Subject: a beginner's floatplane for our range

Hello,

We make ready-to-fly radio-controlled toys and have nothing for families who live near a pond. Please design a small trainer floatplane that a first-time pilot can fly from calm water, from packed snow or from the hand. We plan 50,000 a year. It is a cheap product, so assembly minutes count as much as material.

It must work with what we already stock. Our 2.4 GHz transmitter has two controls, throttle and steering. The battery is our 3.7 V, 500 mAh lithium polymer cell, 9 × 20 × 32 mm and 13 g, whose protection opens at 8 A. We can fit any plug to its lead. The customer takes the cell out without tools to charge it.

Ready to fly, it should weigh no more than 60 g and hold level flight at 8 m/s or slower. We rate it at 11 W and ten minutes a charge. It ships assembled, in a carton of 330 × 300 × 90 mm inside.

Beginners crash. It should survive a nose-first landing on grass, and it must not sink, even when swamped. It should also be easy to follow at dusk. It has to pass EN 62115 for electric toys; a propeller caught in weed must not cook a motor or the cell.

Our plant and suppliers are those of any toy factory: plastics and foam moulding, vacuum and blow forming, die casting, wire and sheet work, printing, sewing, circuit assembly, and the usual trade in small motors and connectors.

Please send us a design that we can tool.

Regards,
Product management

# The design

**Weight, speed and the box**

I start from the 60 g limit. At 8 m/s the dynamic pressure is 0.6 × 8² = 38 Pa, so a wing of about 245 cm² needs a lift coefficient of 0.59 / (38 × 0.0245) = 0.63. A simple thick section can do that. The carton allows that area if the wing is broad: the inner chord is about 86 mm and the span 290 mm. For strength I take a 4 g pull-out, which is 2.4 N of lift, and a 5 g landing on one float, which is 3 N. To leave the water quickly I want thrust about equal to weight, so 0.5 N.

**Steering with two controls**

The obvious layout is one motor with a rudder and perhaps an elevator. It needs servos, hinges and pushrods that have to work wet, and the transmitter has no elevator control anyway. Two motors do both jobs. Together they make it climb, and their difference turns it: with one stopped, 0.25 N at 47 mm from the centre gives 12 N·mm of yaw. A gyro on the board damps the turn.

The carton settles it. Two 55 mm propellers have the disc area of one 78 mm propeller. The propellers turn freely in transit, so a blade may stand upright, and the aircraft is then 75 mm high. One large propeller with the same clearance below would add 23 mm and reach 98 mm, against 90 allowed.

I put the propellers behind the wing on pylons, where a nose-first landing doesn't reach them and their lowest point is 20 mm above the floor. The price is a thrust line about 23 mm above the wing's chord, near which the balance point lies, so it pushes the nose down by 0.5 × 23 = 12 N·mm at full throttle. I answer it with the tailplane, set 5° trailing edge up in the propellers' wash. The thrust line is tilted only 2°, so the wash still presses the tail down. A groove leaves a tab in the tailplane that can be bent by hand for trim.

**Foam, and how many pieces of it**

Polystyrene foam is light but breaks in the first crash. Expanded polypropylene (EPP) springs back. The foam pieces are solid and hold 462 cm³; at 45 g a litre that is 21 g. Everything else comes to about 30 g, so the total is about 51 g. A tougher 80 g a litre would make 37 g of foam and 67 g in all, over the limit.

At 50,000 a year, steam-chest moulds pay for themselves. I mould wings, booms, pylons, spine, fins and tailplane as one airframe, so the tool sets every angle and nobody aligns a tail. Its parting follows the edges of wing and tail, which are 3.2 mm thick over most of their length so that the beads fill them.

Two things can't be in that moulding. The pod needs a cell slot and a board bed that open upward under a roof, so its lower half is a separate hull, glued on at a flat face. The skis are 30 mm wide under booms of about 20 mm, and that overhang would lock in the mould, so they are separate too. Pegs place all three.

The weakest wing section is the centre plane, because the hatch cuts away the front of it. Between the hatch and the foot of the spine at least 38 × 9 mm remains. Half the lift, 1.2 N at 70 mm, gives 84 N·mm on a modulus of 38 × 9² / 6 = 513 mm³, which is 0.16 MPa. The foam starts to crush at about 0.2 MPa. The 5 g landing on one float is worse: 3 N at 79 mm is up to 237 N·mm, or 0.46 MPa. The glued hull and the aircraft's own roll relieve it, but by how much has to be worked out. If it stays above 0.2 MPa, the centre needs a deeper section or a spar.

**Getting off the water**

The booms are the floats and also carry the tail, which saves struts. The aircraft stands 7° nose up on two edges of each ski, a step 78 mm behind the nose and a heel at 130 mm. I estimate the balance point at 104 mm, midway between them. One flat sole touching at both ends would lie flat on the water and not plane. So there are two faces, each at 4° to the water, with a step 3.7 mm deep between them. Behind the ski the boom's bottom runs at least 5 mm above the line of the edges. At 7° nose up it should lift off without rotating, at about 8 m/s.

**Motors and propellers**

Each side has a brushed coreless motor, 7 × 20 mm, which needs only one transistor. At 1.5 A it makes 0.72 × 1.5 = 1.1 mN·m, and the propeller takes about 1 mN·m at 35,000 rpm. That is 3.7 W at the shaft. Ideal thrust of 0.25 N through a 55 mm disc takes 1.7 W, so the propeller has to be 45% efficient, which is believable at this size. The 22 mm pitch advances 12.8 m/s, comfortably above flying speed. A gearbox would add cost and noise for nothing I need. The motor's own bushes carry the 0.25 N.

The propellers are polypropylene mouldings of opposite hand, so their torques cancel, and they press onto the 1 mm shafts. The holders are ABS mouldings glued astride the pylons. Thrust pushes each motor forward against two lugs; a sprung hook keeps it from sliding back. Air enters a window in the top, passes between the ribs and leaves at the propeller, carrying off 5.6 − 3.7 = 1.9 W.

**Cell, hatch and wiring**

The cell stands on edge in the nose to balance motors and tail. Over it sits a black EPP canopy, squeezed 0.25 mm a side in its recess and caught by an ABS latch with a finger tab. The control board lies behind the cell, 11 mm above the slot's floor, and needs lacquering.

The drives take 3 A at full throttle and 7 A at their joint peak. The usual 2 A toy plug won't do, so I buy a keyed 9 A pair. It lies on top of the cell and lifts out to be parted. The motor plugs are rated 5 A, against a 3.5 A peak and up to 5 A for the moment before a blocked motor is cut off. Motor leads go down a duct in each pylon and along a slit under the wing to the board. Three lamps on a wire string lie in a groove up the spine. The string and a 31 mm aerial rise through a slit behind the canopy. Peelable glue fills the slits.

The controller reads each motor's current. Above 0.9 A per volt of cell for 0.4 s, it cuts both motors until the throttle has been shut. A propeller that weed only slows can stay below that: with the cell full, at 4.2 V, 0.9 × 4.2 = 3.8 A heats the windings (3.8 / 1.5)² = 6.4 times as much as full throttle. So the controller must also add up each motor's heating, from the square of its current and the share of the time that it flows, and let the sum fade as the motor cools. At a limit it must cut both motors, and shutting the throttle mustn't clear the sum. This isn't in the design yet. Trials with slowed propellers have to set the limit.

**Putting it together**

Motors go into holders, their plugs go down the pylons, and the holders are glued on. The lamps follow. The board is glued into the hull, the hull to the airframe, then the skis. The plugs are pressed in through the hatch, then come propellers, cell and canopy. To change a motor, one pulls the propeller, peels out the lead, springs the hook and slides the can aft.

**Against the brief**

- Carton: met without guards, at 290 × about 266 × 75 mm as it stands, in 330 × 300 × 90 mm. Guards must keep within the 15 mm of height left.
- Mass: about 51 g by calculation, but not yet shown with the propeller guards still to come. They must be weighed in and the balance checked: each gram of them sits 56 mm behind the balance point and moves it 56 / 52 = 1.1 mm aft.
- 11 W and ten minutes: 3.7 V × 3 A = 11 W, and with 60 mA for board and lights, 0.5 Ah / 3.06 A = 9.8 minutes at full throttle, just short and with nothing in reserve. Level flight should need about half throttle; whether the ten minutes may count on that is to be asked. If not, the controller must hold the drives to 2.9 A together, which gives 0.5 Ah / 2.96 A = 10.1 minutes. To be tested.
- 8 m/s: the lift coefficient at 51 g is 0.53. To be tested.
- Water and snow: to be tested. On sticky snow the high thrust may tip it forward; the skis' step must then move forward.
- Hand launch: not met while the propellers are bare; with guards, to be tested.
- Not sinking: met; 462 cm³ of solid foam carries 51 g even when swamped.
- Stock cell, tool-free change and two controls: met. The 10.6 × 33 mm slot takes the 9 × 32 mm cell, the 7 A peak stays under its 8 A protection, canopy and plug part by hand, and steering is the difference in throttle.
- Crash on grass and visibility at dusk: to be tested.
- EN 62115: not met yet, since a propeller slowed by weed can cook its motor until the controller sums the heating and trials have set the limit; the rest is to be tested. The cell's protection opens below its rated 20 × 0.5 = 10 A, but its warmth in the foam slot must be measured. It fits the small-parts cylinder, so the rule for small batteries must be checked; the latch may need a second movement. At low throttle a free propeller may read close to the limit of 0.9 A per volt, which needs measuring on real motors.
- Cheap: not costed, nor are the assembly minutes counted; both must be worked out before release.

Three more weak spots remain. The blade tips pass about 2 mm from the booms, and the propellers have no guards. The hull has no drain, since one would let water in; it is tipped out through the hatch. I can live without the drain, but not with bare blades at 35,000 rpm near the hand that launches it. Before release they need guards that keep a child's fingers out, and propeller size and thrust have to be worked out again to make room for them. The model has none of these changes yet: it still has the bare 55 mm propellers.

design.py (build123d, millimetres) builds the pieces and their assembly, and ends with product, the parts list, where each made piece names the folder of its shop programs. Its other words: bodies: what moves as one, the first standing still; joins: how the copies of a body hold; joints: a tree, each at 0 in the pose drawn; holds_by: the pair that keeps a setting, or hand, or load; stops: copies that meet at the end of a range; cables: drawn only; order: each copy with the way it comes from, and how far; show: about six seconds of the product at work; comes_out: pulls right out; yearly: how many are made in a year; spec: the ratings, loads, sizes and flows of such a product; drives: what moves each axis; balances: it walks, flies, swims or balances. Part 1 of 2:

FILE: design.py
import functools
import math
from bisect import bisect
from itertools import accumulate

from build123d import *


# Frame of the pieces: x to port, y from the nose aft along the wing's chord, z up. Rows give the port half.
STANCE = 7  # it stands and runs so far nose up on its skis, and lifts off at that angle
DECK = 35  # glue seam between airframe and hull
WAIST = 36  # widest line of pod and booms
DRAFT = 1.5
SLOPE = math.tan(math.radians(DRAFT))
UPRIGHT = (Align.CENTER, Align.CENTER, Align.MIN)

# Pod and spine. The nose is elliptic: (length, size) of its plan, its underside and its top.
NOSE_PLAN, NOSE_UNDER, NOSE_TOP = (38, 18.5), (44, 17.5), (58, 13.5)
POD_FULL = (2.6, 3)  # fullness of the section above and below its widest line
# y, half width, underside, widest line, top
POD = [(58, 18, 18.5, WAIST, 49.5), (80, 16.5, 19.5, WAIST, 50), (104, 14, 22, WAIST, 49.5), (122, 10.5, 25, WAIST, 48.5), (140, 7.3, 29, 37, 48.5),
       (157, 6.4, 37, 42.5, 51), (175, 5.7, 46, 50.5, 56.5), (195, 5, 55.5, 60, 64.5), (210, 4.7, 62.5, 67, 70.7), (219, 4.5, 65, 69.5, 72), (225, 3.8, 67.5, 70.5, 72.3), (229, 2.5, 70.3, 71.3, 72.3)]

# Inner wing: x, leading edge, trailing edge, camber; the section is closed, and flat below
WING = [(0, 45.5, 133, 7.2), (76, 76.5, 160.5, 6.4)]
WING_Z = 37
EDGE = 1.6  # half thickness of the round edges of wings and tail; foam fills no thinner wall

# Float booms: y, inner side, outer side, underside, top; ski seat and afterbody cut the underside off
BOOM_X = 79
BOOM_NOSE = 33
BOOM = [(41, 73.3, 85, 12, 42.3), (55, 71.3, 87.5, -3, 44), (72, 69.7, 89, -10, 45.3), (92, 68.5, 90, -12, 46), (125, 68.3, 88.3, -12, 46.3), (160, 68.3, 86.3, -10, 45.8),
        (177, 68.6, 85.6, 2, 44.9), (196, 69, 84.7, 18, 43.8), (216, 69.8, 83, 28, 42.5), (240, 71, 80.5, 32.3, 41.2), (243.5, 71.8, 79.4, 33, 40.3), (245, 73.5, 77.5, 34, 38.5)]
BOOM_FULL = (3, 8)
FLOAT_DRAFT = 0.6
AFTERBODY = [(131, 16), (250, 32)]  # the float's bottom behind the ski: it floats on it, and runs clear of it

# Outer panels: x, leading edge, trailing edge, camber
DIHEDRAL = 21
PANEL_ROOT = (88, 37)
PANEL = [(80, 76, 200.5, 3.6), (90, 92, 204.5, 3.2), (115, 132.5, 213.5, 2.5), (136, 166.5, 222, 1.6), (140, 173.5, 223, 1.4), (142.5, 180, 221, 1.2), (144.2, 187.5, 215.5, 0.8), (145, 194, 208, 0.4)]

# Tailplane and fins, one arch: x, z, lean, leading edge, trailing edge, outer camber, inner camber
TAIL_TILT = 5  # trailing edge up, about the middle of the leading edge
TAIL_PIVOT = (207, 69.5)
ARCH = [(0, 69.5, 0, 207.5, 263, 1.5, 0), (8, 69.5, 0, 210, 263, 1.3, 0), (30, 69.5, 0, 217.5, 263, 0.4, 0), (50, 69.3, 2, 224, 263, 0.4, 0),
        (57.5, 68.7, 14, 225.5, 261.5, 0.6, 0), (62.5, 66.3, 40, 224, 258, 0.9, 0), (65.7, 62, 63, 218.5, 254, 1.2, 0.1), (68.4, 56, 72, 203, 249, 1.7, 0.6),
        (71, 49, 78, 183, 244, 2.2, 1.3), (72.3, 44, 83, 168, 240, 2.6, 1.4), (73.3, 39, 87, 162, 236, 2.6, 1), (74, 35, 90, 160, 228, 2, 0.5)]
ELEVATOR = (50, 247, 2.2, 1)  # groove round the trim tab: half span, hinge line, width, floor above the chord

# Blends
POD_BLEND, BOOM_BLEND, PANEL_BLEND, FIN_BLEND, SPINE_BLEND, PYLON_BLEND = 5, 5, 4, 2.5, 4, 3

# Pylons and motors
MOTOR_X = 47
SEAM = (124, 61)  # y and z of the thrust line where the holder meets the pylon
DOWN_THRUST = 2  # less than the tail's tilt, so the wash presses the tail down against the high thrust line
PYLON_HALF = 5.9
PYLON = [(38, 80, 8), (45.7, 87, 9), (51.4, 95, 10), (57.7, 105, 11), (62.8, 114.5, 11.5), (68, 125.3, 10)]  # z, front, length of the round nose
PYLON_END = 144.5
CAN_D, CAN_L, SHAFT_D, SHAFT_OUT, BUSH_D = 7, 20, 1, 5, 2.5  # coreless motor 7 x 20
CAN_STOP = 9.5  # room for the leads and the cooling air ahead of the can

# Motor holder. Air enters at the window, passes the can between the ribs, and is drawn out at the tail by the propeller.
HOLDER_L, HOLDER_WALL = 23.5, 1.1
HOLDER_R = (6.2, 5.5)  # at the seam, at the tail
SKIRT = (9, 6.5)  # depth below the thrust line
SKIRT_WALL = 1.3
SADDLE = (4.95, 5.2)  # the sleeve lies on the pylon this far below the thrust line
HOLDER_FLOOR = (3.95, 3.7)
CAN_PRESS = 0.1  # three ribs and two rails grip the can, where the sleeve is split and springs
RIB = (1.1, 1.4)  # thickness at the front and at the tail
RAIL = (2.8, 1.9)  # middle from the axis, top below it
LUG = (2.6, 1.5)  # the side ribs begin with lugs that stop the can: distance from the axis, length
HOOK = (12, 1.3, 0.65)  # a sprung hook under the can keeps it in: root, half width, barb
HOOK_SLIT, HOOK_PLAY, HOOK_NOSE = 0.9, 0.2, 1.4
WINDOW = (3.3, 2.9, 10)  # width at the seam, width at the round end, length

# Propeller: radius, chord, camber
PROP_D, PROP_PITCH, ROOT_ANGLE = 55, 22, 26
BLADE = [(1.2, 2.4, 0.5), (4, 4.8, 0.5), (8, 6, 0.45), (13, 6.6, 0.4), (18, 6.2, 0.3), (23, 5.2, 0.2), (26.8, 3.9, 0.1), (PROP_D / 2, 3, 0.05)]
BLADE_EDGE = 0.35
HUB_D, HUB_FRONT, HUB_BACK = 4, 5.2, 2
HUB_GAP = 1.1  # between can and hub
# Three flats in the bore grip the 1 mm shaft, and let go at about 25 N; the thrust seats the blind bore on the shaft's end
SHAFT_PRESS, BORE_RELIEF = 0.06, 0.15
HAND = {"port": -1, "starboard": 1}  # the upper blades turn outward
BLADE_ANGLE = {-1: 55, 1: 61}

# Skis
SKI_HALF, SKI_THICK, SKI_ROUND = 15.4, 3.1, 1
# The sole has two planing faces, one behind the other. They end in the step and the heel, on which it stands
SKI_STEP, SKI_HEEL = (78, 4), 130
SKI_TRIM = 4  # both faces meet the water at this angle
SKI_LEAN = 0.4  # draft of the step
RAMP = (50, 14.6, 33)  # y and z where the bow's arc leaves the straight ramp, and the ramp's slope
BOW = (42, 77)  # radius and final slope
SKI_BEND = (15, 25)  # from the ramp into the sole, and into the top
SKI_TIP = (26.5, 37)  # height of the tip's corners and of its crown

# Locating pegs
PEG_D, PEG_H, PEG_TAPER, PEG_PLAY = 4, 3, 5, 0.2
HULL_PEGS, SKI_PEGS = (7.7, 131.5), (80, 120)
HULL_END, STEP_LEAN = 138, 0.2  # the hull ends in a step

# Canopy
SEAT = 41
CANOPY_PLAN = [(4.5, 12.8), (6.9, 19), (9.1, 24.5), (11.3, 33), (11.9, 43), (11.3, 56), (8.9, 72)]
CANOPY_END, CANOPY_CORNER = 100.5, 3
CANOPY_NOSE = 10  # radius in plan; the tab's rear edge follows it
CANOPY_GRIP = 0.25  # squeeze on each side
# y, half width, widest line, top
CROWN = [(12, 5, 41, 44.3), (16, 8, 41.5, 47.7), (24, 10.8, 42, 50.7), (33, 12.6, 42.5, 52.5), (43, 13.1, 43, 53.8), (56, 12.6, 44, 53.8), (72, 11.5, 44, 51.8), (86, 12, 43, 50.6), (105, 12, 42, 50)]
CANOPY_VENTS, NOSE_VENT = (36, 65, 87), 5
SIDE_VENTS = [(BOOM_X, 63), (66, 84), (MOTOR_X, 113)]  # on boom, wing and pylon
VENT_RING, VENT_D, VENT_DEEP = 1.3, 0.7, 0.4
NOTCH = (2.2, 5.5, 48.3)  # width, length, floor; it is blind, so the canopy seals all round below it
GROOVE = (1.5, 1.2, 216)  # up the spine: width, depth, end
WIRE_WAY = 1.2  # the light string and the aerial go down behind the canopy in a slit so deep, which glue fills

# Latch
TAB = (5.5, 9.5, 44.8)  # half width, front edge, underside
TAB_HORN = 1  # its rear corners reach so far round the canopy's nose
LATCH_WALL, LATCH_TIP = 1.8, 1.2  # at the leg, and at the ends of tab and foot
LATCH_ROOT = 0.5  # radius under tab and foot
LEG_Y, LEG_HALF = 13, (4.4, 5.1)  # the leg fills the nose of the recess: half width at its front and its back
FOOT_L, FOOT_HALF = 7, 4  # glued under the canopy
LEDGE_Z, BARB, BARB_RAMP, LATCH_PLAY = 38, 0.4, 30, 0.2  # the barb snaps under a foam ledge

# Bays
LEDGE = 2
HATCH_HALF = 8.5
CELL = (9, 32, 20)  # pouch cell 902030 standing on its edge: thickness, length with its board, width
CELL_AT = (37.5, 23)
CELL_TOP = CELL_AT[1] + CELL[2]
CELL_PLAY, CELL_SWELL = 0.5, 0.6
CELL_SLOT = CELL[0] + 2 * CELL_PLAY + CELL_SWELL
LEAD_BAY = (24.5, 28, 8)  # ahead of the cell, for the loop of its lead: front, floor, width
LEAD_WAY = 5.2  # in the canopy, over the cell
BOARD_ENDS = [(-24, 10.5), (22, 8)]  # y and half width of the board's front and rear edge
BOARD_Y, BOARD_THICK, BOARD_PLAY = 96, 0.8, 0.3  # it is glued into a bed in the hull's seam, and the airframe covers its edges
BOARD_ROOM = (7.9, 0.9, 3.5)  # over its parts, behind the hatch: half width, land on its rear edge, height
BOARD_PIT = (103, 2.5)  # under its solder joints, draining into the cell's slot: end, depth
DUCT = (4, 6.5, 4)  # down the pylon, wide enough for the motor's plug: width, length, middle behind the seam
SLIT = (2.4, 2.2)
SLIT_END = (7, 101)

# Board and wiring, with places as x and y on the board
BOARD_CORNER, WIRE_HOLE, CELL_HOLE = 1.5, 0.8, 1.1
CELL_PAD = (3.6, -22)  # minus; plus is mirrored
AERIAL_PAD = (-1, 2.7)
MOTOR_SOCKET_AT, LAMP_SOCKET_AT = (4, -8.5), (0.8, -1.5)  # the starboard motor's is mirrored
MOTOR_SOCKET = (5.8, 6, 2.4, 2.2)  # Hirose DF61, two poles: width, length, height, pitch
LAMP_SOCKET = (4.2, 4.5, 1.55, 1.2)  # Molex Pico-EZmate, two poles
SOCKET_WALL = 0.45
CELL_PLUG = (6.4, 3.6, 2.5)  # BT2.0: width, height, pitch
CELL_PLUG_L = (6, 4, 9)  # the plug's grip, its nose, the socket
CELL_PLUG_Y = 39  # where the two halves meet; the pair lies on the cell, and lifts out of the hatch on its leads
LAMPS = (106, 168, 205)  # along the spine
LAMP_D, LAMP_L = 1.6, 4


def even(rows, count):
    """Rows at even steps, on curves through the given ones that never overshoot."""
    steps = [math.hypot(b[0] - a[0], max(abs(v - u) for u, v in zip(a[1:], b[1:]))) for a, b in zip(rows, rows[1:])]
    rates = [[(v - u) / h for u, v in zip(a, b)] for a, b, h in zip(rows, rows[1:], steps)]
    slopes = [rates[0], *([2 * p * q / (p + q) if p * q > 0 else 0 for p, q in zip(a, b)] for a, b in zip(rates, rates[1:])), rates[-1]]
    out = []
    for i in range(count):
        s, k = i * sum(steps) / (count - 1), 0
        while k < len(steps) - 1 and s > steps[k]:
            s, k = s - steps[k], k + 1
        t, h = s / steps[k], steps[k]
        out.append([(1 + 2 * t) * (1 - t) ** 2 * a + t * (1 - t) ** 2 * h * p + t * t * (3 - 2 * t) * b + t * t * (t - 1) * h * q
                    for a, b, p, q in zip(rows[k], rows[k + 1], slopes[k], slopes[k + 1])])
    return out


def oval(y, x0, x1, z0, mid, z1, full, spans=24, draft=DRAFT):
    """A cross section at y whose halves lean in from the widest line by the draft. Fullness 2 is an ellipse, 8 nearly square."""
    x, half, fine = (x0 + x1) / 2, (x1 - x0) / 2, []
    for k in range(-200, 201):
        high, power = (z1 - mid, full[0]) if k > 0 else (z0 - mid, full[1])
        rise, out = (abs(round(f(k * math.pi / 400), 12)) ** (2 / power) for f in (math.sin, math.cos))
        fine.append(complex((half - min(math.tan(math.radians(draft)) * abs(high), 0.6 * half) * rise) * out, mid + high * rise))
    run = [0, *accumulate(abs(b - a) for a, b in zip(fine, fine[1:]))]
    spots = [(bisect(run, s := run[-1] * k / spans) - 1, s) for k in range(1, spans)]
    side = [fine[0], *(fine[i] + (fine[i + 1] - fine[i]) * (s - run[i]) / (run[i + 1] - run[i]) for i, s in spots), fine[-1]]
    ring = [Vector(x + p.real, y, p.imag) for p in side] + [Vector(x - p.real, y, p.imag) for p in side[-2:0:-1]]
    return Wire(Edge.make_spline(ring[-2:] + ring[:-2], periodic=True, parameters=list(range(2 * spans + 1))))


def foil(place, lead, trail, edge, above, below, spans=18, whole=False):
    """An aerofoil along y of the place, whole or in a front and a rear half: a plate with round edges, cambered above and below."""
    plane = Plane(place)

    def point(k):
        t = (k / spans + 1.5) % 2
        way, camber, t = (1, above, t) if t < 1 else (-1, below, 2 - t)
        s = (1 - math.cos(math.pi * t - 0.25 * math.sin(2 * math.pi * t))) / 2
        high = edge * math.tanh(math.sqrt(2 * abs(trail - lead) / edge * s * (1 - s))) + camber * 2.6 * math.sqrt(s) * (1 - s)
        return plane.from_local_coords((0, lead + s * (trail - lead), way * high))

    if whole:
        return Wire(Edge.make_spline([point(k) for k in range(2 * spans)], periodic=True, parameters=list(range(2 * spans + 1))))
    return Wire([Edge.make_spline([point(start + k) for k in range(spans + 1)], [(point(k + 0.01) - point(k - 0.01)) * 50 for k in (start, start + spans)],
                                  parameters=list(range(spans + 1)), scale=False) for start in (0, spans)])


def elliptic(y, length, size):
    return size * math.sqrt(1 - (1 - min(y / length, 1)) ** 2)


def both(shape):
    return [shape, shape.mirror(Plane.YZ)]


def blend(part, body, *seams):
    """Adds a body to the part and rounds the lines where they meet; each seam is a radius and the span in x that it lies in."""
    before = part.part.shell()
    add(body)
    for radius, x0, x1 in seams:
        edges = part.edges().filter_by_position(Axis.X, x0, x1).sort_by(SortBy.LENGTH, reverse=True)
        fillet([e for e in edges if body.shell().distance_to(e @ 0.5) < 0.01 and before.distance_to(e @ 0.5) < 0.01], radius)


def top_of(shape, x, y):
    return max(point.Z for point, _ in shape.find_intersection_points(Axis((x, y, 0), (0, 0, 1))))


def vent_marks(shape, x, y):
    """The rosette that a steam vent leaves on the foam."""
    spots = [(x, y)] + [(x + VENT_RING * math.cos(k * math.pi / 3), y + VENT_RING * math.sin(k * math.pi / 3)) for k in range(6)]
    marks = []
    for u, v in spots:
        floor = top_of(shape, u, v) - VENT_DEEP
        marks.append(Solid.make_loft([Wire.make_rect(wide, wide, Plane((u, v, floor + up))) for wide, up in ((VENT_D * 0.7, 0), (VENT_D * 1.2, 3 * VENT_DEEP))], ruled=True))
    return marks


def peg(at, play=0.0):
    return Solid.make_cone(PEG_D / 2 + play, PEG_D / 2 + play - PEG_H * math.tan(math.radians(PEG_TAPER)), PEG_H + 2 * play, Plane(at))


def thrust_line(side):
    return Location((side * MOTOR_X, *SEAM), (DOWN_THRUST, 0, 0))


def pod_rows():
    stations = (0.1, 0.4, 1, 2, 3.5, 6, 10, 15, 21, 28, 38, 48)
    return [(y, elliptic(y, *NOSE_PLAN), WAIST - elliptic(y, *NOSE_UNDER), WAIST, WAIST + elliptic(y, *NOSE_TOP)) for y in stations] + POD


@functools.cache
def pod_body():
    return Solid.make_loft([oval(y, -half, half, low, mid, top, POD_FULL) for y, half, low, mid, top in even(pod_rows(), 64)])


def wing_body():
    x, *tip = WING[1]
    return Solid.make_loft([foil(Pos(x, 0, WING_Z), lead, trail, EDGE, camber, 0) for x, lead, trail, camber in [(-x, *tip), *WING]], ruled=True)


def boom_body():
    y0, x0, x1, low, top = BOOM[0]
    length, rows = y0 - BOOM_NOSE, []
    for s in (0.15, 0.5, 1, 2, 3.5, 6):
        f = elliptic(s, length, 1)
        rows.append((BOOM_NOSE + s, BOOM_X + (x0 - BOOM_X) * f, BOOM_X + (x1 - BOOM_X) * f, low + 2 * (length - s), WAIST + (top - WAIST) * f))
    return Solid.make_loft([oval(y, x0, x1, low, WAIST, top, BOOM_FULL, draft=FLOAT_DRAFT) for y, x0, x1, low, top in even(rows + BOOM, 54)])


def panel_z(x):
    return PANEL_ROOT[1] + (x - PANEL_ROOT[0]) * math.tan(math.radians(DIHEDRAL))


def panel_body():
    tip = PANEL[-1][0]
    return Solid.make_loft([foil(Pos(x, 0, panel_z(x)), lead, trail, EDGE * min(1, 0.5 + (tip - x) / 2), camber, 0.3) for x, lead, trail, camber in even(PANEL, 36)])


def tail_tilt():
    return Pos(0, *TAIL_PIVOT) * Rot(TAIL_TILT, 0, 0) * Pos(0, -TAIL_PIVOT[0], -TAIL_PIVOT[1])


def arch_body():
    rows = [(side * x, z, side * math.radians(lean), *rest) for side, half in ((-1, ARCH[:0:-1]), (1, ARCH)) for x, z, lean, *rest in half]
    return Solid.make_loft([foil(tail_tilt() * Location((x, 0, z), (0, math.degrees(lean), 0)), lead, trail, EDGE, outer, inner, whole=True) for x, z, lean, lead, trail, outer, inner in even(rows, 71)])


def pylon_body():
    sections = []
    for z, front, nose in even(PYLON, 12):
        half = PYLON_HALF + SLOPE * (SEAM[1] - z)
        end = PYLON_END + SLOPE * (SEAM[1] - z)
        side = [(half * math.sin(a), front + nose * (1 - math.cos(a))) for a in (k * math.pi / 10 for k in range(1, 6))]
        side += [(half, front + nose + f * (end - half - front - nose)) for f in (0.1, 0.25, 0.5, 0.72, 0.87, 0.95)]
        side += [(half * math.cos(a) ** 0.6, end - half + half * math.sin(a) ** 0.6) for a in (0.15, 0.6, 1.15)]
        ring = [(0, end), *((-x, y) for x, y in side[::-1]), (0, front), *side]
        sections.append(Wire(Edge.make_spline([Vector(MOTOR_X + x, y, z) for x, y in ring], periodic=True, parameters=list(range(len(ring) + 1)))))
    return Solid.make_loft(sections)


def heel(above=0.0):
    """The ski's rear edge, which stands on the floor with the step."""
    return Vector(SKI_HEEL, SKI_STEP[1] + (SKI_HEEL - SKI_STEP[0]) * math.tan(math.radians(STANCE)) + above)


def ahead(edge, y):
    """The point at y on the planing face that ends in that edge."""
    return Vector(y, edge.Y - (edge.X - y) * math.tan(math.radians(STANCE - SKI_TRIM)))


def bow(above):
    """Start, middle and end of the bow's arc in the ski's side view, so far above its sole."""
    (y, z, start), (radius, end) = RAMP, BOW
    centre = Vector(y, z) + Vector(0, radius).rotate(Axis.Z, -start)
    return [centre - Vector(0, radius - above).rotate(Axis.Z, -angle) for angle in (start, (start + end) / 2, end)]


def ski_line(edge, above, bend):
    """The ski's side view from a rear edge forward: planing face, bend, ramp and bow."""
    arc = bow(above)
    ramp, face = math.tan(math.radians(RAMP[2])), math.tan(math.radians(STANCE - SKI_TRIM))
    corner = ahead(edge, arc[0].X + (arc[0].Y - ahead(edge, arc[0].X).Y) / (ramp + face))
    with BuildLine() as line:
        FilletPolyline(edge, corner, arc[0], radius=bend)
        ThreePointArc(arc)
    return line.edges()


def ski_pegs(x, play=0.0):
    return [peg((x, y, ahead(heel(SKI_THICK), y).Y - 0.3), play) for y in SKI_PEGS]


def ski_front():
    """The ski seen from ahead: drafted sides under an arched tip."""
    corner, crown = SKI_TIP
    half = SKI_HALF - SLOPE * (corner + 10)
    foot = half + SLOPE * (corner + 20)
    with BuildSketch(Plane.XZ) as front:
        with BuildLine():
            Polyline((-half, corner), (-foot, -20), (foot, -20), (half, corner))
            ThreePointArc((half, corner), (0, crown), (-half, corner))
        make_face()
    return front.sketch


def ski_seat():
    """What is cut from under a boom: the seat of its ski, and the afterbody behind it."""
    edge, tip, end = heel(SKI_THICK), bow(SKI_THICK)[-1], AFTERBODY[-1][0]
    with BuildPart() as seat:
        with BuildSketch(Plane.YZ):
            with BuildLine():
                add(ski_line(edge, SKI_THICK, SKI_BEND[1]))
                Polyline(edge, *AFTERBODY, (end, -20), (0, -20), (0, tip.Y), tip)
            make_face()
        extrude(amount=2 * SKI_HALF, both=True)
        extrude(ski_front(), amount=-end, mode=Mode.INTERSECT)
    return seat.part.moved(Pos(BOOM_X, 0, 0))


def canopy_outline(z, grow):
    """The plan of the canopy at height z; its sides open upward by twice the draft."""
    grow += 2 * SLOPE * (z - SEAT)
    (_, front), (half, waist) = CANOPY_PLAN[0], CANOPY_PLAN[-1]
    side = [(x * (1 + grow / 11), y - grow * (waist - y) / (waist - front)) for x, y in CANOPY_PLAN]
    half, end = side[-1][0], CANOPY_END + grow
    with BuildLine(Plane.XY.offset(z)) as plan:
        Line((-side[0][0], side[0][1]), side[0])
        Spline(side)
        Spline([(-x, y) for x, y in side])
        FilletPolyline((half, waist), (half, end), (-half, end), (-half, waist), radius=CANOPY_CORNER)
    return plan.wire()


def canopy_plug(grow):
    return Solid.make_loft([canopy_outline(z, grow) for z in (SEAT, SEAT + 16)], ruled=True)


def sleeve(radii=HOLDER_R, depths=SKIRT):
    """A half round on two straight sides, from the holder's seam to its tail."""
    sections = []
    for y, r, deep in zip((0, HOLDER_L), radii, depths):
        with BuildLine(Plane.XZ.offset(-y)) as section:
            ThreePointArc((r, 0), (0, r), (-r, 0))
            Polyline((-r, 0), (-r, -deep), (r, -deep), (r, 0))
        sections.append(section.wire())
    return Solid.make_loft(sections, ruled=True)


def tongue(play=0.0):
    """The ridge of the pylon that the holder straddles."""
    sections = []
    for y in (-1, HOLDER_L + 1):
        r, deep, top = (a + (b - a) * y / HOLDER_L for a, b in (HOLDER_R, SKIRT, SADDLE))
        half = r - SKIRT_WALL - play
        sections.append(Wire.make_polygon([(-half, y, -deep - 3), (half, y, -deep - 3), (half, y, -top), (-half, y, -top)]))
    return Solid.make_loft(sections, ruled=True)


def holder_seat():
    """What is cut from a pylon to take its holder."""
    fall = (SKIRT[0] - SKIRT[1]) / HOLDER_L
    with BuildPart() as seat:
        with BuildSketch(Plane.YZ):
            Polygon((0, -SKIRT[0]), (2 * HOLDER_L, 2 * HOLDER_L * fall - SKIRT[0]), (2 * HOLDER_L, 20), (0, 20), align=None)
        extrude(amount=10, both=True)
        add(tongue(0.05), mode=Mode.SUBTRACT)
        add(bar((HOOK[0] - 1, HOOK[1] + HOOK_SLIT, -SADDLE[1] - 0.8, 0), (HOLDER_L + 2, HOOK[1] + HOOK_SLIT, -SADDLE[1] - 0.8, 0)))  # room for the hook to spring
    return seat.part.moved(thrust_line(1))


def duct():
    """The way of the motor leads down the pylon."""
    wide, long, behind = DUCT
    with BuildPart() as way:
        for z, grow in ((DECK - 1, 0.6), (SEAM[1] - HOLDER_FLOOR[0], 0)):
            with BuildSketch(Plane.XY.offset(z)):
                with Locations((MOTOR_X, SEAM[0] + behind)):
                    RectangleRounded(wide + 2 * grow, long + 2 * grow, 1 + grow)
        loft(ruled=True)
    return way.part


def slit():
    """The way of the motor leads under the wing."""
    a, b = Vector(MOTOR_X, SEAM[0] + DUCT[2]), Vector(*SLIT_END)
    with BuildPart() as way:
        with BuildSketch(Plane(((a + b) / 2) + Vector(0, 0, DECK - 1), a - b, (0, 0, 1))):
            Rectangle((a - b).length, SLIT[0] + 0.3)
        extrude(amount=WING_Z - EDGE + SLIT[1] - DECK + 1, taper=2 * DRAFT)
    return way.part


def pocket(y0, y1, wide, mouth, end):
    """A drafted pocket on the centre plane, so wide at its end."""
    with BuildPart() as room:
        with BuildSketch(Plane.XY.offset(end)):
            with Locations((0, (y0 + y1) / 2)):
                Rectangle(wide, y1 - y0)
        extrude(amount=mouth - end, taper=-DRAFT)
    return room.part


def board_outline(grow=0.0):
    with BuildSketch() as outline:
        (front, wide), (rear, narrow) = BOARD_ENDS
        Polygon((-wide - grow, front - grow), (wide + grow, front - grow), (narrow + grow, rear + grow), (-narrow - grow, rear + grow), align=None)
        fillet(outline.vertices(), BOARD_CORNER)
    return outline.sketch


def board_room():
    half, land, high = BOARD_ROOM
    return pocket(BOARD_Y, BOARD_Y + BOARD_ENDS[1][0] - land, 2 * half, DECK - 1, DECK + high)


def hull_side():
    """All that lies on the hull's side of its glue seam."""
    with BuildPart() as side:
        with BuildSketch(Plane.YZ):
            Polygon((-1, 0), (HULL_END + STEP_LEAN * DECK, 0), (HULL_END, DECK), (-1, DECK), align=None)
        extrude(amount=MOTOR_X / 2, both=True)
    return side.part


def hatch():
    """The opening in the canopy's seat."""
    front = LEG_Y - LATCH_PLAY
    side = [(LEG_HALF[0] + 0.05, front), (LEG_HALF[1] + 0.1, LEG_Y + LATCH_WALL), (HATCH_HALF - 1, LEAD_BAY[0]), (HATCH_HALF, CANOPY_PLAN[3][1]), (HATCH_HALF, CANOPY_END - LEDGE - 1), (HATCH_HALF - 1, CANOPY_END - LEDGE)]
    with BuildPart() as opening:
        with BuildSketch(Plane.XY.offset(SEAT)):
            Polygon(*side, *((-x, y) for x, y in side[::-1]), align=None)
        extrude(amount=DECK - SEAT - 1, taper=-DRAFT)
        with BuildSketch(Plane.XY.offset(LEDGE_Z)):  # room for the barb under the ledge
            with Locations((0, front)):
                Rectangle(2 * LEG_HALF[0], 2 * BARB + 1)
        extrude(amount=DECK - LEDGE_Z - 1, taper=-DRAFT)
    return opening.part


def groove_floor():
    rows = even([r for r in POD if 70 < r[0] < GROOVE[2] + 10], 16)
    return [(y, top - GROOVE[1]) for y, *_, top in rows if CANOPY_END - 12 < y < GROOVE[2]]


def skin():
    """The outer body of the airframe with the hull still on it: blended on one side, then mirrored."""
    tip = PANEL[-1][0]
    with BuildPart() as whole:
        add(wing_body())
        blend(whole, boom_body(), (BOOM_BLEND, 0, tip))
        blend(whole, pod_body(), (POD_BLEND, 0, tip))
        blend(whole, panel_body(), (PANEL_BLEND, 0, tip))
        blend(whole, pylon_body(), (PYLON_BLEND, 0, tip))
        blend(whole, arch_body(), (FIN_BLEND, MOTOR_X, tip), (SPINE_BLEND, -MOTOR_X, MOTOR_X))
        split(bisect_by=Plane.YZ)
        mirror(about=Plane.YZ)
    return whole.part


@functools.cache
def make_airframe():
    outer = skin()
    with BuildPart() as airframe:
        add(outer)
        # seats for the skis
        add(both(ski_seat()), mode=Mode.SUBTRACT)
        add(ski_pegs(-BOOM_X, PEG_PLAY) + ski_pegs(BOOM_X, PEG_PLAY), mode=Mode.SUBTRACT)
        # flat land for the hull, and room over the board
        add(hull_side(), mode=Mode.SUBTRACT)
        add([peg((0, y, DECK - 0.1), PEG_PLAY) for y in HULL_PEGS], mode=Mode.SUBTRACT)
        add(board_room(), mode=Mode.SUBTRACT)
        # canopy recess and hatch
        add(canopy_plug(0), mode=Mode.SUBTRACT)
        add(hatch(), mode=Mode.SUBTRACT)
        # seats for the holders and ways for the motor leads
        for cut in (holder_seat(), duct(), slit()):
            add(both(cut), mode=Mode.SUBTRACT)
        # slit for the light string and the aerial
        add(pocket(CANOPY_END - 2 * LEDGE, CANOPY_END + WIRE_WAY, GROOVE[0] - 0.4, SEAM[1], DECK + 1), mode=Mode.SUBTRACT)
        # groove for the light string
        floor = groove_floor() + [(GROOVE[2], TAIL_PIVOT[1] + 2)]
        with BuildSketch(Plane.YZ):
            with BuildLine():
                Spline(floor)
                Polyline(floor[-1], (GROOVE[2] + 2, 80), (floor[0][0], 80), floor[0])
            make_face()
        extrude(amount=GROOVE[0] / 2, both=True, mode=Mode.SUBTRACT)
        # groove round the elevator tab
        half, hinge, wide, floor_z = ELEVATOR
        end = ARCH[0][4] + 3
        with BuildSketch(Plane(tail_tilt() * Pos(0, 0, TAIL_PIVOT[1] + floor_z))):
            Polygon((-half, end), (-half, hinge), (half, hinge), (half, end), (half - wide / 2, end), (half - wide / 2, hinge + wide / 2), (wide / 2 - half, hinge + wide / 2), (wide / 2 - half, end), align=None)
        extrude(amount=3, taper=-30, mode=Mode.SUBTRACT)
        # marks of the steam vents
        marks = [copy for spot in SIDE_VENTS for mark in vent_marks(outer, *spot) for copy in both(mark)]
        add(vent_marks(pod_body(), 0, NOSE_VENT) + marks, mode=Mode.SUBTRACT)
    return airframe.part


def make_hull():
    with BuildPart() as hull:
        add(pod_body())
        add(hull_side(), mode=Mode.INTERSECT)
        add([peg((0, y, DECK)) for y in HULL_PEGS])
        # slot for the cell, and the bay for its lead
        add(pocket(CELL_AT[0] - CELL_PLAY, CELL_AT[0] + CELL[1] + CELL_PLAY, CELL_SLOT, DECK + 1, CELL_AT[1]), mode=Mode.SUBTRACT)
        add(pocket(LEAD_BAY[0], CELL_AT[0] + 1, LEAD_BAY[2] - 2, DECK + 1, LEAD_BAY[1]), mode=Mode.SUBTRACT)
        # bed for the board, and the pit under it
        extrude(Pos(0, BOARD_Y, DECK - BOARD_THICK) * board_outline(BOARD_PLAY), amount=BOARD_THICK + 1, mode=Mode.SUBTRACT)
        add(pocket(CELL_AT[0] + CELL[1] - 1, BOARD_PIT[0], CELL_SLOT - 1, DECK + 1, DECK - BOARD_THICK - BOARD_PIT[1]), mode=Mode.SUBTRACT)
    return hull.part


def make_ski():
    step, top = Vector(SKI_STEP), heel(SKI_THICK)
    with BuildPart() as ski:
        with BuildSketch(Plane.YZ):
            with BuildLine():
                add(ski_line(step, 0, SKI_BEND[0]))
                add(ski_line(top, SKI_THICK, SKI_BEND[1]))
                Polyline(step, ahead(heel(), step.X + SKI_LEAN), heel(), top)
                Line(bow(SKI_THICK)[-1], bow(0)[-1])
            make_face()
        extrude(amount=2 * SKI_HALF, both=True)
        extrude(ski_front(), amount=-2 * SKI_HEEL, mode=Mode.INTERSECT)
        # step and heel stay sharp, so that the water leaves them
        fillet([edge for edge in ski.edges() - ski.edges().filter_by(Axis.X) if edge.bounding_box().size.Y > 2 * SKI_LEAN], SKI_ROUND)
        add(ski_pegs(0))
    return ski.part


def crown_body():
    return Solid.make_loft([oval(y, -half, half, SEAT - 30, mid, top, (2.2, 8)) for y, half, mid, top in even(CROWN, 24)])


def canopy_nose(low, high):
    """The round front of the canopy between two heights; it leans in downward by the draft."""
    radii = (CANOPY_NOSE + SLOPE * (z - TAB[2] - LATCH_WALL) for z in (low, high))
    return Solid.make_cone(*radii, high - low, Plane((0, LEG_Y + LATCH_WALL + CANOPY_NOSE, low)))


def make_canopy():
    crown, under = crown_body(), SEAT - 1
    with BuildPart() as canopy:
        add(canopy_plug(CANOPY_GRIP) & crown)
        # the round nose that the latch lies against
        front = Solid.make_box(4 * CANOPY_NOSE, LEG_Y + LATCH_WALL + CANOPY_NOSE / 2, 20, Plane((-2 * CANOPY_NOSE, 0, under)))
        add(front - canopy_nose(under, under + 20), mode=Mode.SUBTRACT)
        # bed for the latch's foot
        add(pocket(LEG_Y, LEG_Y + LATCH_WALL + FOOT_L + LATCH_PLAY, 2 * (FOOT_HALF + LATCH_PLAY), under, SEAT + LATCH_TIP), mode=Mode.SUBTRACT)
        # room for cell and switch, whose roof holds the cell down; room for the cell's plug; way for the board's lead
        add(pocket(CELL_AT[0] - CELL_PLAY, CANOPY_END - 5 * LEDGE, CELL_SLOT, under, CELL_TOP + CELL_PLAY), mode=Mode.SUBTRACT)
        add(pocket(LEAD_BAY[0] + 0.5, CELL_PLUG_Y + CELL_PLUG_L[2] + 2, LEAD_BAY[2], under, CELL_TOP + CELL_PLUG[1] + CELL_PLAY), mode=Mode.SUBTRACT)
        add(pocket(CELL_PLUG_Y, BOARD_Y + CELL_PAD[1] + 2, LEAD_WAY, under, CELL_TOP + CELL_PLUG[1]), mode=Mode.SUBTRACT)
        add([mark for y in CANOPY_VENTS for mark in vent_marks(crown, 0, y)], mode=Mode.SUBTRACT)
        wide, long, floor = NOTCH
        with BuildSketch(Plane.XY.offset(floor)):
            with Locations((0, CANOPY_END)):
                Polygon((-wide / 2, 1), (-wide / 3, 1.5 - long), (-0.2, -long), (0.2, -long), (wide / 3, 1.5 - long), (wide / 2, 1), align=None)
        extrude(amount=5, taper=-DRAFT, mode=Mode.SUBTRACT)
    return canopy.part


def make_latch():
    half, front, under = TAB
    back, tip = LEG_Y + LATCH_WALL, LEG_Y - LATCH_PLAY - BARB
    rise = 1 / math.tan(math.radians(BARB_RAMP))  # the barb's upper face is a ramp, so that a pull on the tab frees it
    with BuildPart() as latch:
        with BuildSketch(Plane.YZ) as profile:
            Polygon((front, under + 0.1), (LEG_Y, under), (LEG_Y, LEDGE_Z + LATCH_PLAY * rise), (tip, LEDGE_Z - BARB * rise), (tip, LEDGE_Z - BARB * rise - 0.3), (LEG_Y, DECK + 0.5), (back, DECK + 0.5),
                    (back, SEAT), (back + FOOT_L, SEAT + 0.15), (back + FOOT_L, SEAT + LATCH_TIP - 0.07), (back, SEAT + LATCH_TIP),
                    (back, under), (back + TAB_HORN, under + 0.05), (back + TAB_HORN, under + LATCH_WALL - 0.05), (back, under + LATCH_WALL), (front, under + 0.1 + LATCH_TIP), align=None)
            fillet([profile.vertices().sort_by_distance(root)[0] for root in ((LEG_Y, under, 0), (back, SEAT, 0))], LATCH_ROOT)
        extrude(amount=half, both=True)
        with BuildSketch(Plane.XY.offset(under - 0.1)) as tab:
            Polygon((0.05 - half, back + TAB_HORN), (-half, back), (0.3 - half, front), (half - 0.3, front), (half, back), (half - 0.05, back + TAB_HORN), align=None)
            fillet(tab.vertices().group_by(Axis.Y)[0], 2)
        side = [(2 * LEG_HALF[0] - LEG_HALF[1], LEG_Y - LATCH_WALL), (LEG_HALF[1], back), (FOOT_HALF, back), (FOOT_HALF - 0.2, back + FOOT_L)]
        with BuildSketch(Plane.XY.offset(under - 0.1)) as leg:
            Polygon(*side, *((-x, y) for x, y in side[::-1]), align=None)
        add(Solid.extrude(tab.sketch.face(), (0, 0, LATCH_WALL + 1)) + Solid.extrude(leg.sketch.face(), (0, 0, -under)), mode=Mode.INTERSECT)
        add(canopy_nose(under - 1, under + LATCH_WALL + 1), mode=Mode.SUBTRACT)
    return latch.part


def bar(*sections):
    """A tapered bar along the holder. Each section is y, half width, bottom, top."""
    return Solid.make_loft([Wire.make_polygon([(-half, y, z0), (half, y, z0), (half, y, z1), (-half, y, z1)]) for y, half, z0, z1 in sections], ruled=True)


def rib(start, z0, z1):
    return bar((start, RIB[0] / 2, z0, z1), (HOLDER_L, RIB[1] / 2, z0, z1))


def can_seat():
    """The bore through the ribs with its lead-in, and the notch that frees the hook."""
    r, (root, wide, _) = (CAN_D - CAN_PRESS) / 2, HOOK
    with BuildPart() as seat:
        with BuildSketch(Plane.XY):
            Polygon((0, CAN_STOP), (r, CAN_STOP), (r, HOLDER_L - 0.6), (r + 0.2, HOLDER_L), (0, HOLDER_L), align=None)
        revolve(axis=Axis.Y)
        add(bar((root, wide + HOOK_SLIT, -SADDLE[1] - 0.2, -2.4), (HOLDER_L, wide + HOOK_SLIT + 0.1, -SADDLE[1] - 0.2, -2.2)))
    return seat.part


def hook():
    root, half, barb = HOOK
    catch, top = CAN_STOP + CAN_L + HOOK_PLAY, -CAN_D / 2
    low, tip = -SADDLE[0] - (SADDLE[1] - SADDLE[0]) * root / HOLDER_L, catch + HOOK_NOSE
    with BuildPart() as arm:
        with BuildSketch(Plane.YZ):
            Polygon((root, low), (HOLDER_L, -SADDLE[1]), (tip, 0.4 - SADDLE[1]), (tip, top - 0.2), (catch + 0.4, top + barb), (catch, top + barb), (catch, top - 0.04), (root, top - 0.18), align=None)
        extrude(amount=half, both=True)
        add(bar((root, half, -CAN_D, 0), (tip, half - 0.2, -CAN_D, 0)), mode=Mode.INTERSECT)
    return arm.part


def make_holder():
    in_wall = HOLDER_R[1] - 0.3
    with BuildPart() as holder:
        add(sleeve())
        add(sleeve([r - HOLDER_WALL for r in HOLDER_R], HOLDER_FLOOR), mode=Mode.SUBTRACT)
        # a rib at each side, one behind the window, and two rails on the floor
        add(both(rib(CAN_STOP - LUG[1], LUG[0], in_wall).rotate(Axis.Y, 90)))
        add(rib(WINDOW[2] + 4, LUG[0], in_wall))
        add(both(rib(HOOK[0] + 1, -SADDLE[0] + 0.5, -RAIL[1]).moved(Pos(RAIL[0], 0, 0))))
        # notch for the leads
        add(bar((0, DUCT[0] / 2, -SKIRT[1], 0), (DUCT[2] + DUCT[1] / 2, DUCT[0] / 2 - 0.2, -SKIRT[1], 0)), mode=Mode.SUBTRACT)
        add([tongue(), can_seat()], mode=Mode.SUBTRACT)
        add(hook())
        wide, narrow, length = WINDOW
        with BuildSketch(Plane.XY):
            with BuildLine():
                Polyline((-narrow / 2, length - narrow / 2), (-wide / 2, 0), (wide / 2, 0), (narrow / 2, length - narrow / 2))
                ThreePointArc((narrow / 2, length - narrow / 2), (0, length), (-narrow / 2, length - narrow / 2))
            make_face()
        extrude(amount=10, mode=Mode.SUBTRACT)
    return holder.part


def blade_angle(r):
    return min(math.degrees(math.atan(PROP_PITCH / (2 * math.pi * r))), ROOT_ANGLE)


def propeller(hand):
    """Hub along z, which points aft; the cambered backs of the blades face the nose."""
    blade = Solid.make_loft([foil(Location((r, 0, 0), (hand * blade_angle(r), 0, 0)), *((-chord / 2, chord / 2)[::hand]), BLADE_EDGE, 0, camber, 10, whole=True) for r, chord, camber in even(BLADE, 16)])
    bore = (SHAFT_D + BORE_RELIEF) / 2
    with BuildPart() as prop:
        with BuildSketch(Plane.XZ):
            Polygon((0, -HUB_FRONT), (HUB_D / 2 - 0.1, -HUB_FRONT), (HUB_D / 2, 0), (HUB_D / 2 - 0.1, HUB_BACK - 0.6), (HUB_D / 2 - 0.7, HUB_BACK), (0, HUB_BACK), align=None)
        revolve(axis=Axis.Z)
        with BuildSketch(Plane.XY.offset(-HUB_FRONT)):
            Circle(bore)
            RegularPolygon((SHAFT_D - SHAFT_PRESS) / 2, 3, major_radius=False, mode=Mode.INTERSECT)
        extrude(amount=SHAFT_OUT - HUB_GAP, mode=Mode.SUBTRACT)
        with Locations((0, 0, -HUB_FRONT)):
            Cone(bore + 0.2, bore - 0.2, 0.4, align=UPRIGHT, mode=Mode.SUBTRACT)
        with PolarLocations(0, 2):
            add(blade)
    return prop.part


def prop_place(side):
    return thrust_line(side) * Pos(0, CAN_STOP + CAN_L + HUB_GAP + HUB_FRONT, 0) * Rot(-90, 0, 0) * Rot(0, 0, -BLADE_ANGLE[side])


def make_port_propeller():
    return propeller(HAND["port"])


def make_starboard_propeller():
    return propeller(HAND["starboard"])


def make_board():
    with BuildPart() as board:
        with BuildSketch():
            add(board_outline())
            with Locations(AERIAL_PAD):
                Circle(WIRE_HOLE / 2, mode=Mode.SUBTRACT)
            with Locations((0, CELL_PAD[1])), GridLocations(2 * CELL_PAD[0], 0, 2, 1):
                Circle(CELL_HOLE / 2, mode=Mode.SUBTRACT)
        extrude(amount=BOARD_THICK)
    return board.part


def make_motor_can():
    with BuildPart() as can:
        Cylinder(CAN_D / 2, CAN_L, align=(Align.CENTER, Align.CENTER, Align.MAX))
        fillet(can.edges().group_by(Axis.Z)[-1], 0.4)
        with Locations((0, 0, 0.2)):
            Cylinder(BUSH_D / 2, 0.6)
        with Locations((0, 0, -CAN_L)):
            Cylinder(CAN_D / 2 - 0.5, 0.8, mode=Mode.SUBTRACT)  # the brush cap lies inside the rim
        with PolarLocations(CAN_D * 0.3, 3, 90):
            Hole(0.35, 0.6)
        with Locations((0, 0, 0.5)):
            Hole(SHAFT_D / 2 + 0.03, CAN_L - 1.5)
    return can.part


def make_motor_shaft():
    with BuildPart() as shaft:
        with Locations((0, 0, SHAFT_OUT)):
            Cylinder(SHAFT_D / 2, SHAFT_OUT + CAN_L - 3, align=(Align.CENTER, Align.CENTER, Align.MAX))
        chamfer(shaft.edges().group_by(Axis.Z)[-1], 0.1)
    return shaft.part


def make_cell():
    with BuildPart() as cell:
        Box(*CELL, align=(Align.CENTER, Align.MIN, Align.MIN))
        fillet(cell.edges().filter_by(Axis.Y), 2)
        chamfer(cell.faces().sort_by(Axis.Y)[0].edges(), 0.5)
    return cell.part


def keyed(y, length, inset=0.0):
    """A length of the cell connector's section, whose two cut corners key it."""
    wide, high, _ = CELL_PLUG
    with BuildPart() as body:
        with BuildSketch(Plane.XZ.offset(-y)) as section:
            Rectangle(wide - 2 * inset, high - 2 * inset)
            chamfer(section.vertices().group_by(Axis.Y)[-1], 0.9 - inset / 2)
        extrude(amount=-length)
    return body.part


def make_socket():
    """BT2.0, the half on the board's lead: a shroud round two pins."""
    _, nose, length = CELL_PLUG_L
    with BuildPart() as socket:
        add(keyed(0, length))
        add(keyed(0, nose, SOCKET_WALL), mode=Mode.SUBTRACT)
        with BuildSketch(Plane.XZ.offset(-nose)), GridLocations(CELL_PLUG[2], 0, 2, 1):
            Circle(0.5)
        extrude(amount=nose - 0.5)
    return socket.part


def make_plug():
    """BT2.0, the half on the cell's lead."""
    grip, nose, _ = CELL_PLUG_L
    with BuildPart() as plug:
        add(keyed(-grip, grip))
        add(keyed(0, nose - 0.1, SOCKET_WALL - 0.01))
        with BuildSketch(Plane.XZ), GridLocations(CELL_PLUG[2], 0, 2, 1):
            Circle(0.5)
        extrude(amount=-nose, mode=Mode.SUBTRACT)
    return plug.part


def flat_plug(sizes, grow):
    """A plug that is pressed into its socket from above. Its leads leave toward +y, through a neck that keys it."""
    wide, long, high, _ = sizes
    with BuildPart() as plug:
        with BuildSketch(Plane.XY.offset(SOCKET_WALL)):
            Rectangle(wide - 2 * SOCKET_WALL + grow, long - 2 * SOCKET_WALL + grow)
            Rectangle(wide - 4 * SOCKET_WALL, long / 2, align=(Align.CENTER, Align.MIN))
        extrude(amount=high - SOCKET_WALL)
    return plug.part


def flat_socket(sizes):
    with BuildPart() as socket:
        Box(*sizes[:3], align=UPRIGHT)
        add(flat_plug(sizes, 0), mode=Mode.SUBTRACT)
    return socket.part


def make_motor_socket():
    return flat_socket(MOTOR_SOCKET)


def make_motor_plug():
    return flat_plug(MOTOR_SOCKET, 0.02)


def make_lamp_socket():
    return flat_socket(LAMP_SOCKET)


def make_lamp_plug():
    return flat_plug(LAMP_SOCKET, 0.02)


def make_led():
    with BuildPart() as led:
        Cylinder(LAMP_D / 2, LAMP_L, rotation=(90, 0, 0))
        fillet(led.edges().filter_by(GeomType.CIRCLE), LAMP_D * 0.35)
    return led.part


def motor_place(side):
    return thrust_line(side) * Pos(0, CAN_STOP + CAN_L, 0) * Rot(-90, 0, 0)


def groove_place(y, above):
    """A place so far above the floor of the spine's groove, its y along the groove."""
    floor = Edge.make_spline([Vector(0, *p) for p in groove_floor()])
    t = floor.param_at_point(floor.distance_to_with_closest_points(Edge.make_line((0, y, 0), (0, y, 100)))[1])
    way = floor % t
    return Location(floor @ t, (math.degrees(math.atan2(way.Z, way.Y)), 0, 0)) * Pos(0, 0, above)


def motor_socket_place(side):
    return Pos(side * MOTOR_SOCKET_AT[0], BOARD_Y + MOTOR_SOCKET_AT[1], DECK)


POSE = Pos(0, SKI_STEP[0], 0) * Rot(-STANCE, 0, 0) * Pos(0, -SKI_STEP[0], -SKI_STEP[1])  # on the floor
BOARD_PLACE = Pos(0, BOARD_Y, DECK - BOARD_THICK)
LAMP_SOCKET_PLACE = BOARD_PLACE * Pos(*LAMP_SOCKET_AT, BOARD_THICK)
CELL_PLUG_PLACE = Pos(0, CELL_PLUG_Y, CELL_TOP + CELL_PLUG[1] / 2)
UP, DOWN, AFT, FORE = (0, 0, 1), (0, 0, -1), (0, 1, 0), (0, -1, 0)


def point_of(point, place=Pos()):
    """A point in the place's frame, as the aircraft stands."""
    return list((POSE * place * Pos(point)).position)


def way_of(way, place=Pos()):
    return list(Vector(point_of(way, place)) - Vector(point_of((0, 0, 0), place)))


SHAFT_AXIS = way_of(AFT, thrust_line(1))


def stop(place, point, way):
    """A point of a cable and its direction there, both given in the place's frame."""
    return ["airframe", point_of(point, place), way_of(way, place)]


def wire(d, colour, *stops):
    return {"d": d, "finish": colour, "through": list(stops)}


def motor_lead(side, pole, colour):
    """From the brush cap down the pylon's duct, along the slit under the wing and forward over the board, to its plug."""
    shaft, inner = Vector(side * MOTOR_X, SEAM[0] + DUCT[2]), Vector(side * SLIT_END[0], SLIT_END[1])
    run = Location(Plane(shaft, inner - shaft, UP))
    lane, low = side * (pole - 0.5) * 0.95, WING_Z - EDGE + SLIT[1] / 2
    _, long, high, pitch = MOTOR_SOCKET
    return wire(0.8, colour,
                stop(thrust_line(side), (side * (pole - 0.5) * 2, CAN_STOP + 0.4, 0), FORE),
                stop(run, (0, lane, SEAM[1] - 6), DOWN), stop(run, (-0.9, lane, low + 4), DOWN), stop(run, (3.1, lane, low), (1, 0, 0)),
                stop(run, ((inner - shaft).length - 1.5, lane, low), (1, 0, 0)),
                stop(Pos(), (side * (MOTOR_SOCKET_AT[0] + 1.3 * pole), BOARD_Y, low + 0.3), FORE),
                stop(motor_socket_place(side), (side * (pole - 0.5) * pitch, long / 2, (high + SOCKET_WALL) / 2), FORE))


def cell_lead(side, colour):
    """From the cell's taped end, in a loop, to its plug."""
    x, start, end = side * CELL_PLUG[2] / 2, LEAD_BAY[1] + 3, CELL_PLUG_PLACE.position.Z
    return wire(1.5, colour, stop(Pos(), (x, CELL_AT[0], start), FORE), stop(Pos(), (x, CELL_PLUG_Y - CELL_PLUG_L[0], start), FORE),
                stop(Pos(), (x, LEAD_BAY[0] + 1.6, (start + end) / 2), UP), stop(CELL_PLUG_PLACE, (x, -CELL_PLUG_L[0], 0), AFT))

def board_lead(side, colour):
    """From the socket aft over the cell and down to the board."""
    x, y, z = side * CELL_PLUG[2] / 2, BOARD_Y + CELL_PAD[1], CELL_PLUG_PLACE.position.Z
    return wire(1.5, colour, stop(CELL_PLUG_PLACE, (x, CELL_PLUG_L[2], 0), AFT), stop(Pos(), (x, y - 6, z), AFT),
                stop(Pos(), (side * (CELL_PAD[0] - 0.8), y, z - 6), (side * 0.3, 0, -1)), stop(BOARD_PLACE, (side * CELL_PAD[0], CELL_PAD[1], BOARD_THICK), DOWN))


def lamp_wires(side):
    """One wire of the light string: from its plug up the slit behind the canopy, then from lamp to lamp."""
    lane, lift, rise = side * 0.2, LAMP_D / 2, CANOPY_END + WIRE_WAY - 0.2
    _, long, high, pitch = LAMP_SOCKET
    ends = [[stop(groove_place(y, lift), (lane, end * LAMP_L / 2, 0), AFT) for end in (-1, 1)] for y in LAMPS]
    runs = [[stop(LAMP_SOCKET_PLACE, (side * pitch / 2, long / 2, (high + SOCKET_WALL) / 2), AFT), stop(Pos(), (lane, rise, SEAT - 1), UP), stop(Pos(), (lane, rise, NOTCH[2] - 1.5), UP), ends[0][0]]]
    for k, (a, b) in enumerate(zip(LAMPS, LAMPS[1:])):
        runs.append([ends[k][1], *(stop(groove_place(a + (b - a) * n / 5, lift), (lane + 0.3 * (-1) ** n, 0, 0), AFT) for n in range(1, 5)), ends[k + 1][0]])
    runs.append([ends[-1][1], stop(groove_place(GROOVE[2] - 1, lift), (lane, 0, 0), AFT)])  # the string's cut end, sealed in glue
    return [wire(0.3, "copper", *run) for run in runs]


# The aerial is 31 mm long: a loop over the board, then up the slit behind the canopy
AERIAL = wire(0.5, "grey plastic", stop(BOARD_PLACE, (*AERIAL_PAD, BOARD_THICK), UP),
              *(stop(BOARD_PLACE, point, way) for point, way in (((-1.6, 0, 3.8), FORE), ((0.3, -2.2, 4.4), (1, 0, 0)), ((2.2, 0, 4.6), AFT))),
              stop(Pos(), (0, CANOPY_END + 0.6, SEAT + 1), UP), stop(Pos(), (0.2, CANOPY_END + 0.8, NOTCH[2] + 1), UP), stop(Pos(), (1.3, CANOPY_END + 3, NOTCH[2] + 6), (0.1, 0.6, 1)))

MOTOR = "coreless motor 7 x 20, shaft 1, 3.7 V, 48000 rpm, with 100 mm leads"
SIDES = {"starboard": (-1, 1), "port": (1, 2)}  # side and copy number


def drive_steps(name, n):
    return [{"group": f"{name} drive", "steps": [{"put": [f"Motor holder-{n}"]}, {"put": [f"Motor can-{n}", f"Motor shaft-{n}"], "from": SHAFT_AXIS, "travel": 25}]},
            {"put": [f"@{name} drive"], "from": way_of(UP), "travel": 30}]


if __name__ == "__main__":
    ski, holder, can, shaft, led = make_ski(), make_holder(), make_motor_can(), make_motor_shaft(), make_led()
    motor_socket, motor_plug = make_motor_socket(), make_motor_plug()
    assembly = Compound(children=[
        POSE * make_airframe(),  # Airframe-1
        POSE * make_hull(),  # Hull-1
        *[POSE * Pos(side * BOOM_X, 0, 0) * ski for side in (-1, 1)],  # Ski
        POSE * make_canopy(),  # Canopy-1
        POSE * make_latch(),  # Canopy latch-1
        *[POSE * thrust_line(side) * holder for side in (-1, 1)],  # Motor holder
        *[POSE * motor_place(side) * can for side in (-1, 1)],  # Motor can
        *[POSE * motor_place(side) * shaft for side in (-1, 1)],  # Motor shaft
        POSE * prop_place(-1) * make_starboard_propeller(),  # Starboard propeller-1
        POSE * prop_place(1) * make_port_propeller(),  # Port propeller-1
        POSE * BOARD_PLACE * make_board(),  # Control board-1
        *[POSE * motor_socket_place(side) * motor_socket for side in (-1, 1)],  # Motor socket
        *[POSE * motor_socket_place(side) * motor_plug for side in (-1, 1)],  # Motor plug
        POSE * LAMP_SOCKET_PLACE * make_lamp_socket(),  # Lamp socket-1
        POSE * LAMP_SOCKET_PLACE * make_lamp_plug(),  # Lamp plug-1
        POSE * CELL_PLUG_PLACE * make_socket(),  # Battery socket-1
        POSE * CELL_PLUG_PLACE * make_plug(),  # Battery plug-1
        POSE * Pos(0, *CELL_AT) * make_cell(),  # Battery-1
        *[POSE * groove_place(y, LAMP_D / 2) * led for y in LAMPS],  # LED
    ])

product = {
    "name": "RC foam floatplane with two pusher motors",
    "yearly": 50000,
    "pieces": {
        # The foam is solid expanded polypropylene (EPP) of 45 g a litre, fused by steam in a shut mould that is charged to that weight
        "Airframe": {"folder": "airframe", "material": "foam", "finish": "white plastic"},
        "Hull": {"folder": "hull", "material": "foam", "finish": "white plastic"},
        "Ski": {"folder": "ski", "material": "foam", "finish": "white plastic"},
        "Canopy": {"folder": "canopy", "material": "foam", "finish": "black plastic"},
        "Canopy latch": {"folder": "canopy_latch", "material": "ABS", "finish": "white plastic"},
        "Motor holder": {"folder": "motor_holder", "material": "ABS", "finish": "white plastic"},
        "Starboard propeller": {"folder": "starboard_propeller", "material": "PP", "finish": "black plastic"},
        "Port propeller": {"folder": "port_propeller", "material": "PP", "finish": "black plastic"},
        "Control board": {"folder": "control_board", "material": "FR4", "finish": "green"},
        "Motor can": {"bought": MOTOR, "material": "steel, nickel plated", "finish": "nickel", "grams": 3.31},
        "Motor shaft": {"bought": MOTOR, "material": "stainless steel", "finish": "steel", "grams": 0.18},
        "Battery": {"bought": "lithium polymer pouch cell 902030, 3.7 V, 500 mAh, 20C, with protection board", "material": "cell in aluminium foil", "finish": "aluminium", "grams": 13},
        "Battery plug": {"bought": "BT2.0 plug, two 1 mm contacts, keyed, 9 A, on the cell's lead", "material": "PA66", "finish": "white plastic", "grams": 0.2},
        "Battery socket": {"bought": "BT2.0 socket, two 1 mm contacts, keyed, 9 A, on a 40 mm lead of 22 AWG", "material": "PA66", "finish": "white plastic", "grams": 0.2},
        "Motor socket": {"bought": "Hirose DF61 board socket, 2 poles, 2.2 mm pitch, 5 A", "material": "LCP", "finish": "black plastic", "grams": 0.08},
        "Motor plug": {"bought": "Hirose DF61 plug, 2 poles, 2.2 mm pitch, 5 A, on the motor's leads", "material": "PBT", "finish": "white plastic", "grams": 0.08},
        "Lamp socket": {"bought": "Molex Pico-EZmate board socket, 2 poles, 1.2 mm pitch", "material": "LCP", "finish": "black plastic", "grams": 0.03},
        "Lamp plug": {"bought": "Molex Pico-EZmate plug, 2 poles, 1.2 mm pitch, on the light string", "material": "PBT", "finish": "white plastic", "grams": 0.03},
        "LED": {"bought": "LED 0603 in a resin bead on a wire string, 3 V 5 mA", "material": "epoxy", "finish": "#e8d49a plastic", "grams": 0.02},
    },
    "bodies": {
        "airframe": ["Airframe-1"],
        "canopy": ["Canopy-1", "Canopy latch-1"],
        **{f"{name} rotor": [f"Motor shaft-{n}", f"{name.title()} propeller-1"] for name, (_, n) in SIDES.items()},
    },
    "joins": [
        # The glue is a contact adhesive for EPP. A peelable bead of it also fills the slits round the motor leads, the light string and the aerial
        *[[copy, "Airframe-1", "glue"] for copy in ("Hull-1", "Ski-1", "Ski-2", "Motor holder-1", "Motor holder-2", "LED-1", "LED-2", "LED-3")],
        *[[f"Motor can-{n}", f"Motor holder-{n}", how] for _, n in SIDES.values() for how in ("press", "snap")],  # the ribs grip the can, and the hook catches behind it
        *[[f"{name.title()} propeller-1", f"Motor shaft-{n}", "press"] for name, (_, n) in SIDES.items()],
        ["Canopy latch-1", "Canopy-1", "glue"],
        ["Control board-1", "Hull-1", "glue"],  # on the floor of its bed, which keeps the gyro square and the board's edge off the cell
        *[[copy, "Control board-1", "solder"] for copy in ("Motor socket-1", "Motor socket-2", "Lamp socket-1")],
        # Plugs are held by their contacts and pulled by hand
        *[[f"{kind} plug-{n}", f"{kind} socket-{n}", "press"] for kind, n in (("Motor", 1), ("Motor", 2), ("Lamp", 1), ("Battery", 1))],
        ["Battery socket-1", "Battery-1", "rests"],
    ],
    "joints": [
        *[{"name": f"{name} propeller", "type": "hinge", "on": "airframe", "moves": f"{name} rotor", "at": point_of((0, 0, 0), motor_place(side)), "axis": SHAFT_AXIS} for name, (side, _) in SIDES.items()],
        # The canopy is held by its squeeze in the recess and by the latch's barb
        {"name": "canopy", "type": "slide", "on": "airframe", "moves": "canopy", "at": point_of((0, CANOPY_PLAN[4][1], SEAT)), "axis": way_of(UP), "range": [0, 25], "comes_out": True, "holds_by": ["Canopy-1", "Airframe-1"]},
    ],
    "stops": [{"joint": "canopy", "at": 0, "between": ["Canopy-1", "Airframe-1"]}],
    # Direct drive. 0.72 mN m an ampere: 1 mN m at 1.5 A and 35,000 rpm in flight; 0.25 N of thrust a side at the start. The difference in thrust steers.
    "drives": [{"joint": f"{name} propeller", "by": [f"Motor can-{n}", f"Motor shaft-{n}"], "rated": 0.001, "peak": 0.0025, "speed": 210000} for name, (_, n) in SIDES.items()],
    "balances": True,
    # Rails. VBAT: the cell, 3.7 V, through its protection board, which opens at 8 A, the 9 A plug and the 22 AWG lead to J1. Full throttle takes 3 A,
    #   3.4 A in the seconds of the take-off run, and 7 A with both drives at their peak. VSW: VBAT behind the slide switch SW1, 60 mA.
    #   +2V8: regulator U4, 30 mA, for controller U1, radio U2 and gyro U3, all on the board.
    # Port motor: FET Q1 (5 A) with diode D1 and shunt R10, socket J2 (5 A), white and black leads, 1.5 A, 3.5 A peak.
    # Starboard motor: Q2 with D2 and R11, socket J3, red and blue leads, the same.
    # Lights: FET Q3 and R9 from VSW, socket J4, two enamelled wires, three LEDs in parallel, 15 mA. Aerial: a quarter wave of wire from U2.
    # Stop: U1 pulses each motor at 1 kHz, for a quarter of the time or more, or not at all, and reads its shunt and the cell's voltage while the FET is on.
    #   A blocked propeller draws up to 5 A then, at any throttle; over 0.9 A for each volt of the cell, for 0.4 s, cuts both motors
    #   until the throttle has been shut. U1 also cuts them when the signal is lost, or when the cell stays under 3 V for a second.
    #   SW1 leaves the gates pulled low, and the cell's plug isolates; both are worked by finger, with the canopy off.
    "cables": [
        cell_lead(-1, "red plastic"), cell_lead(1, "black plastic"), board_lead(-1, "red plastic"), board_lead(1, "black plastic"),
        motor_lead(-1, 0, "red plastic"), motor_lead(-1, 1, "blue plastic"), motor_lead(1, 0, "white plastic"), motor_lead(1, 1, "black plastic"),
        *lamp_wires(-1), *lamp_wires(1), AERIAL,
    ],
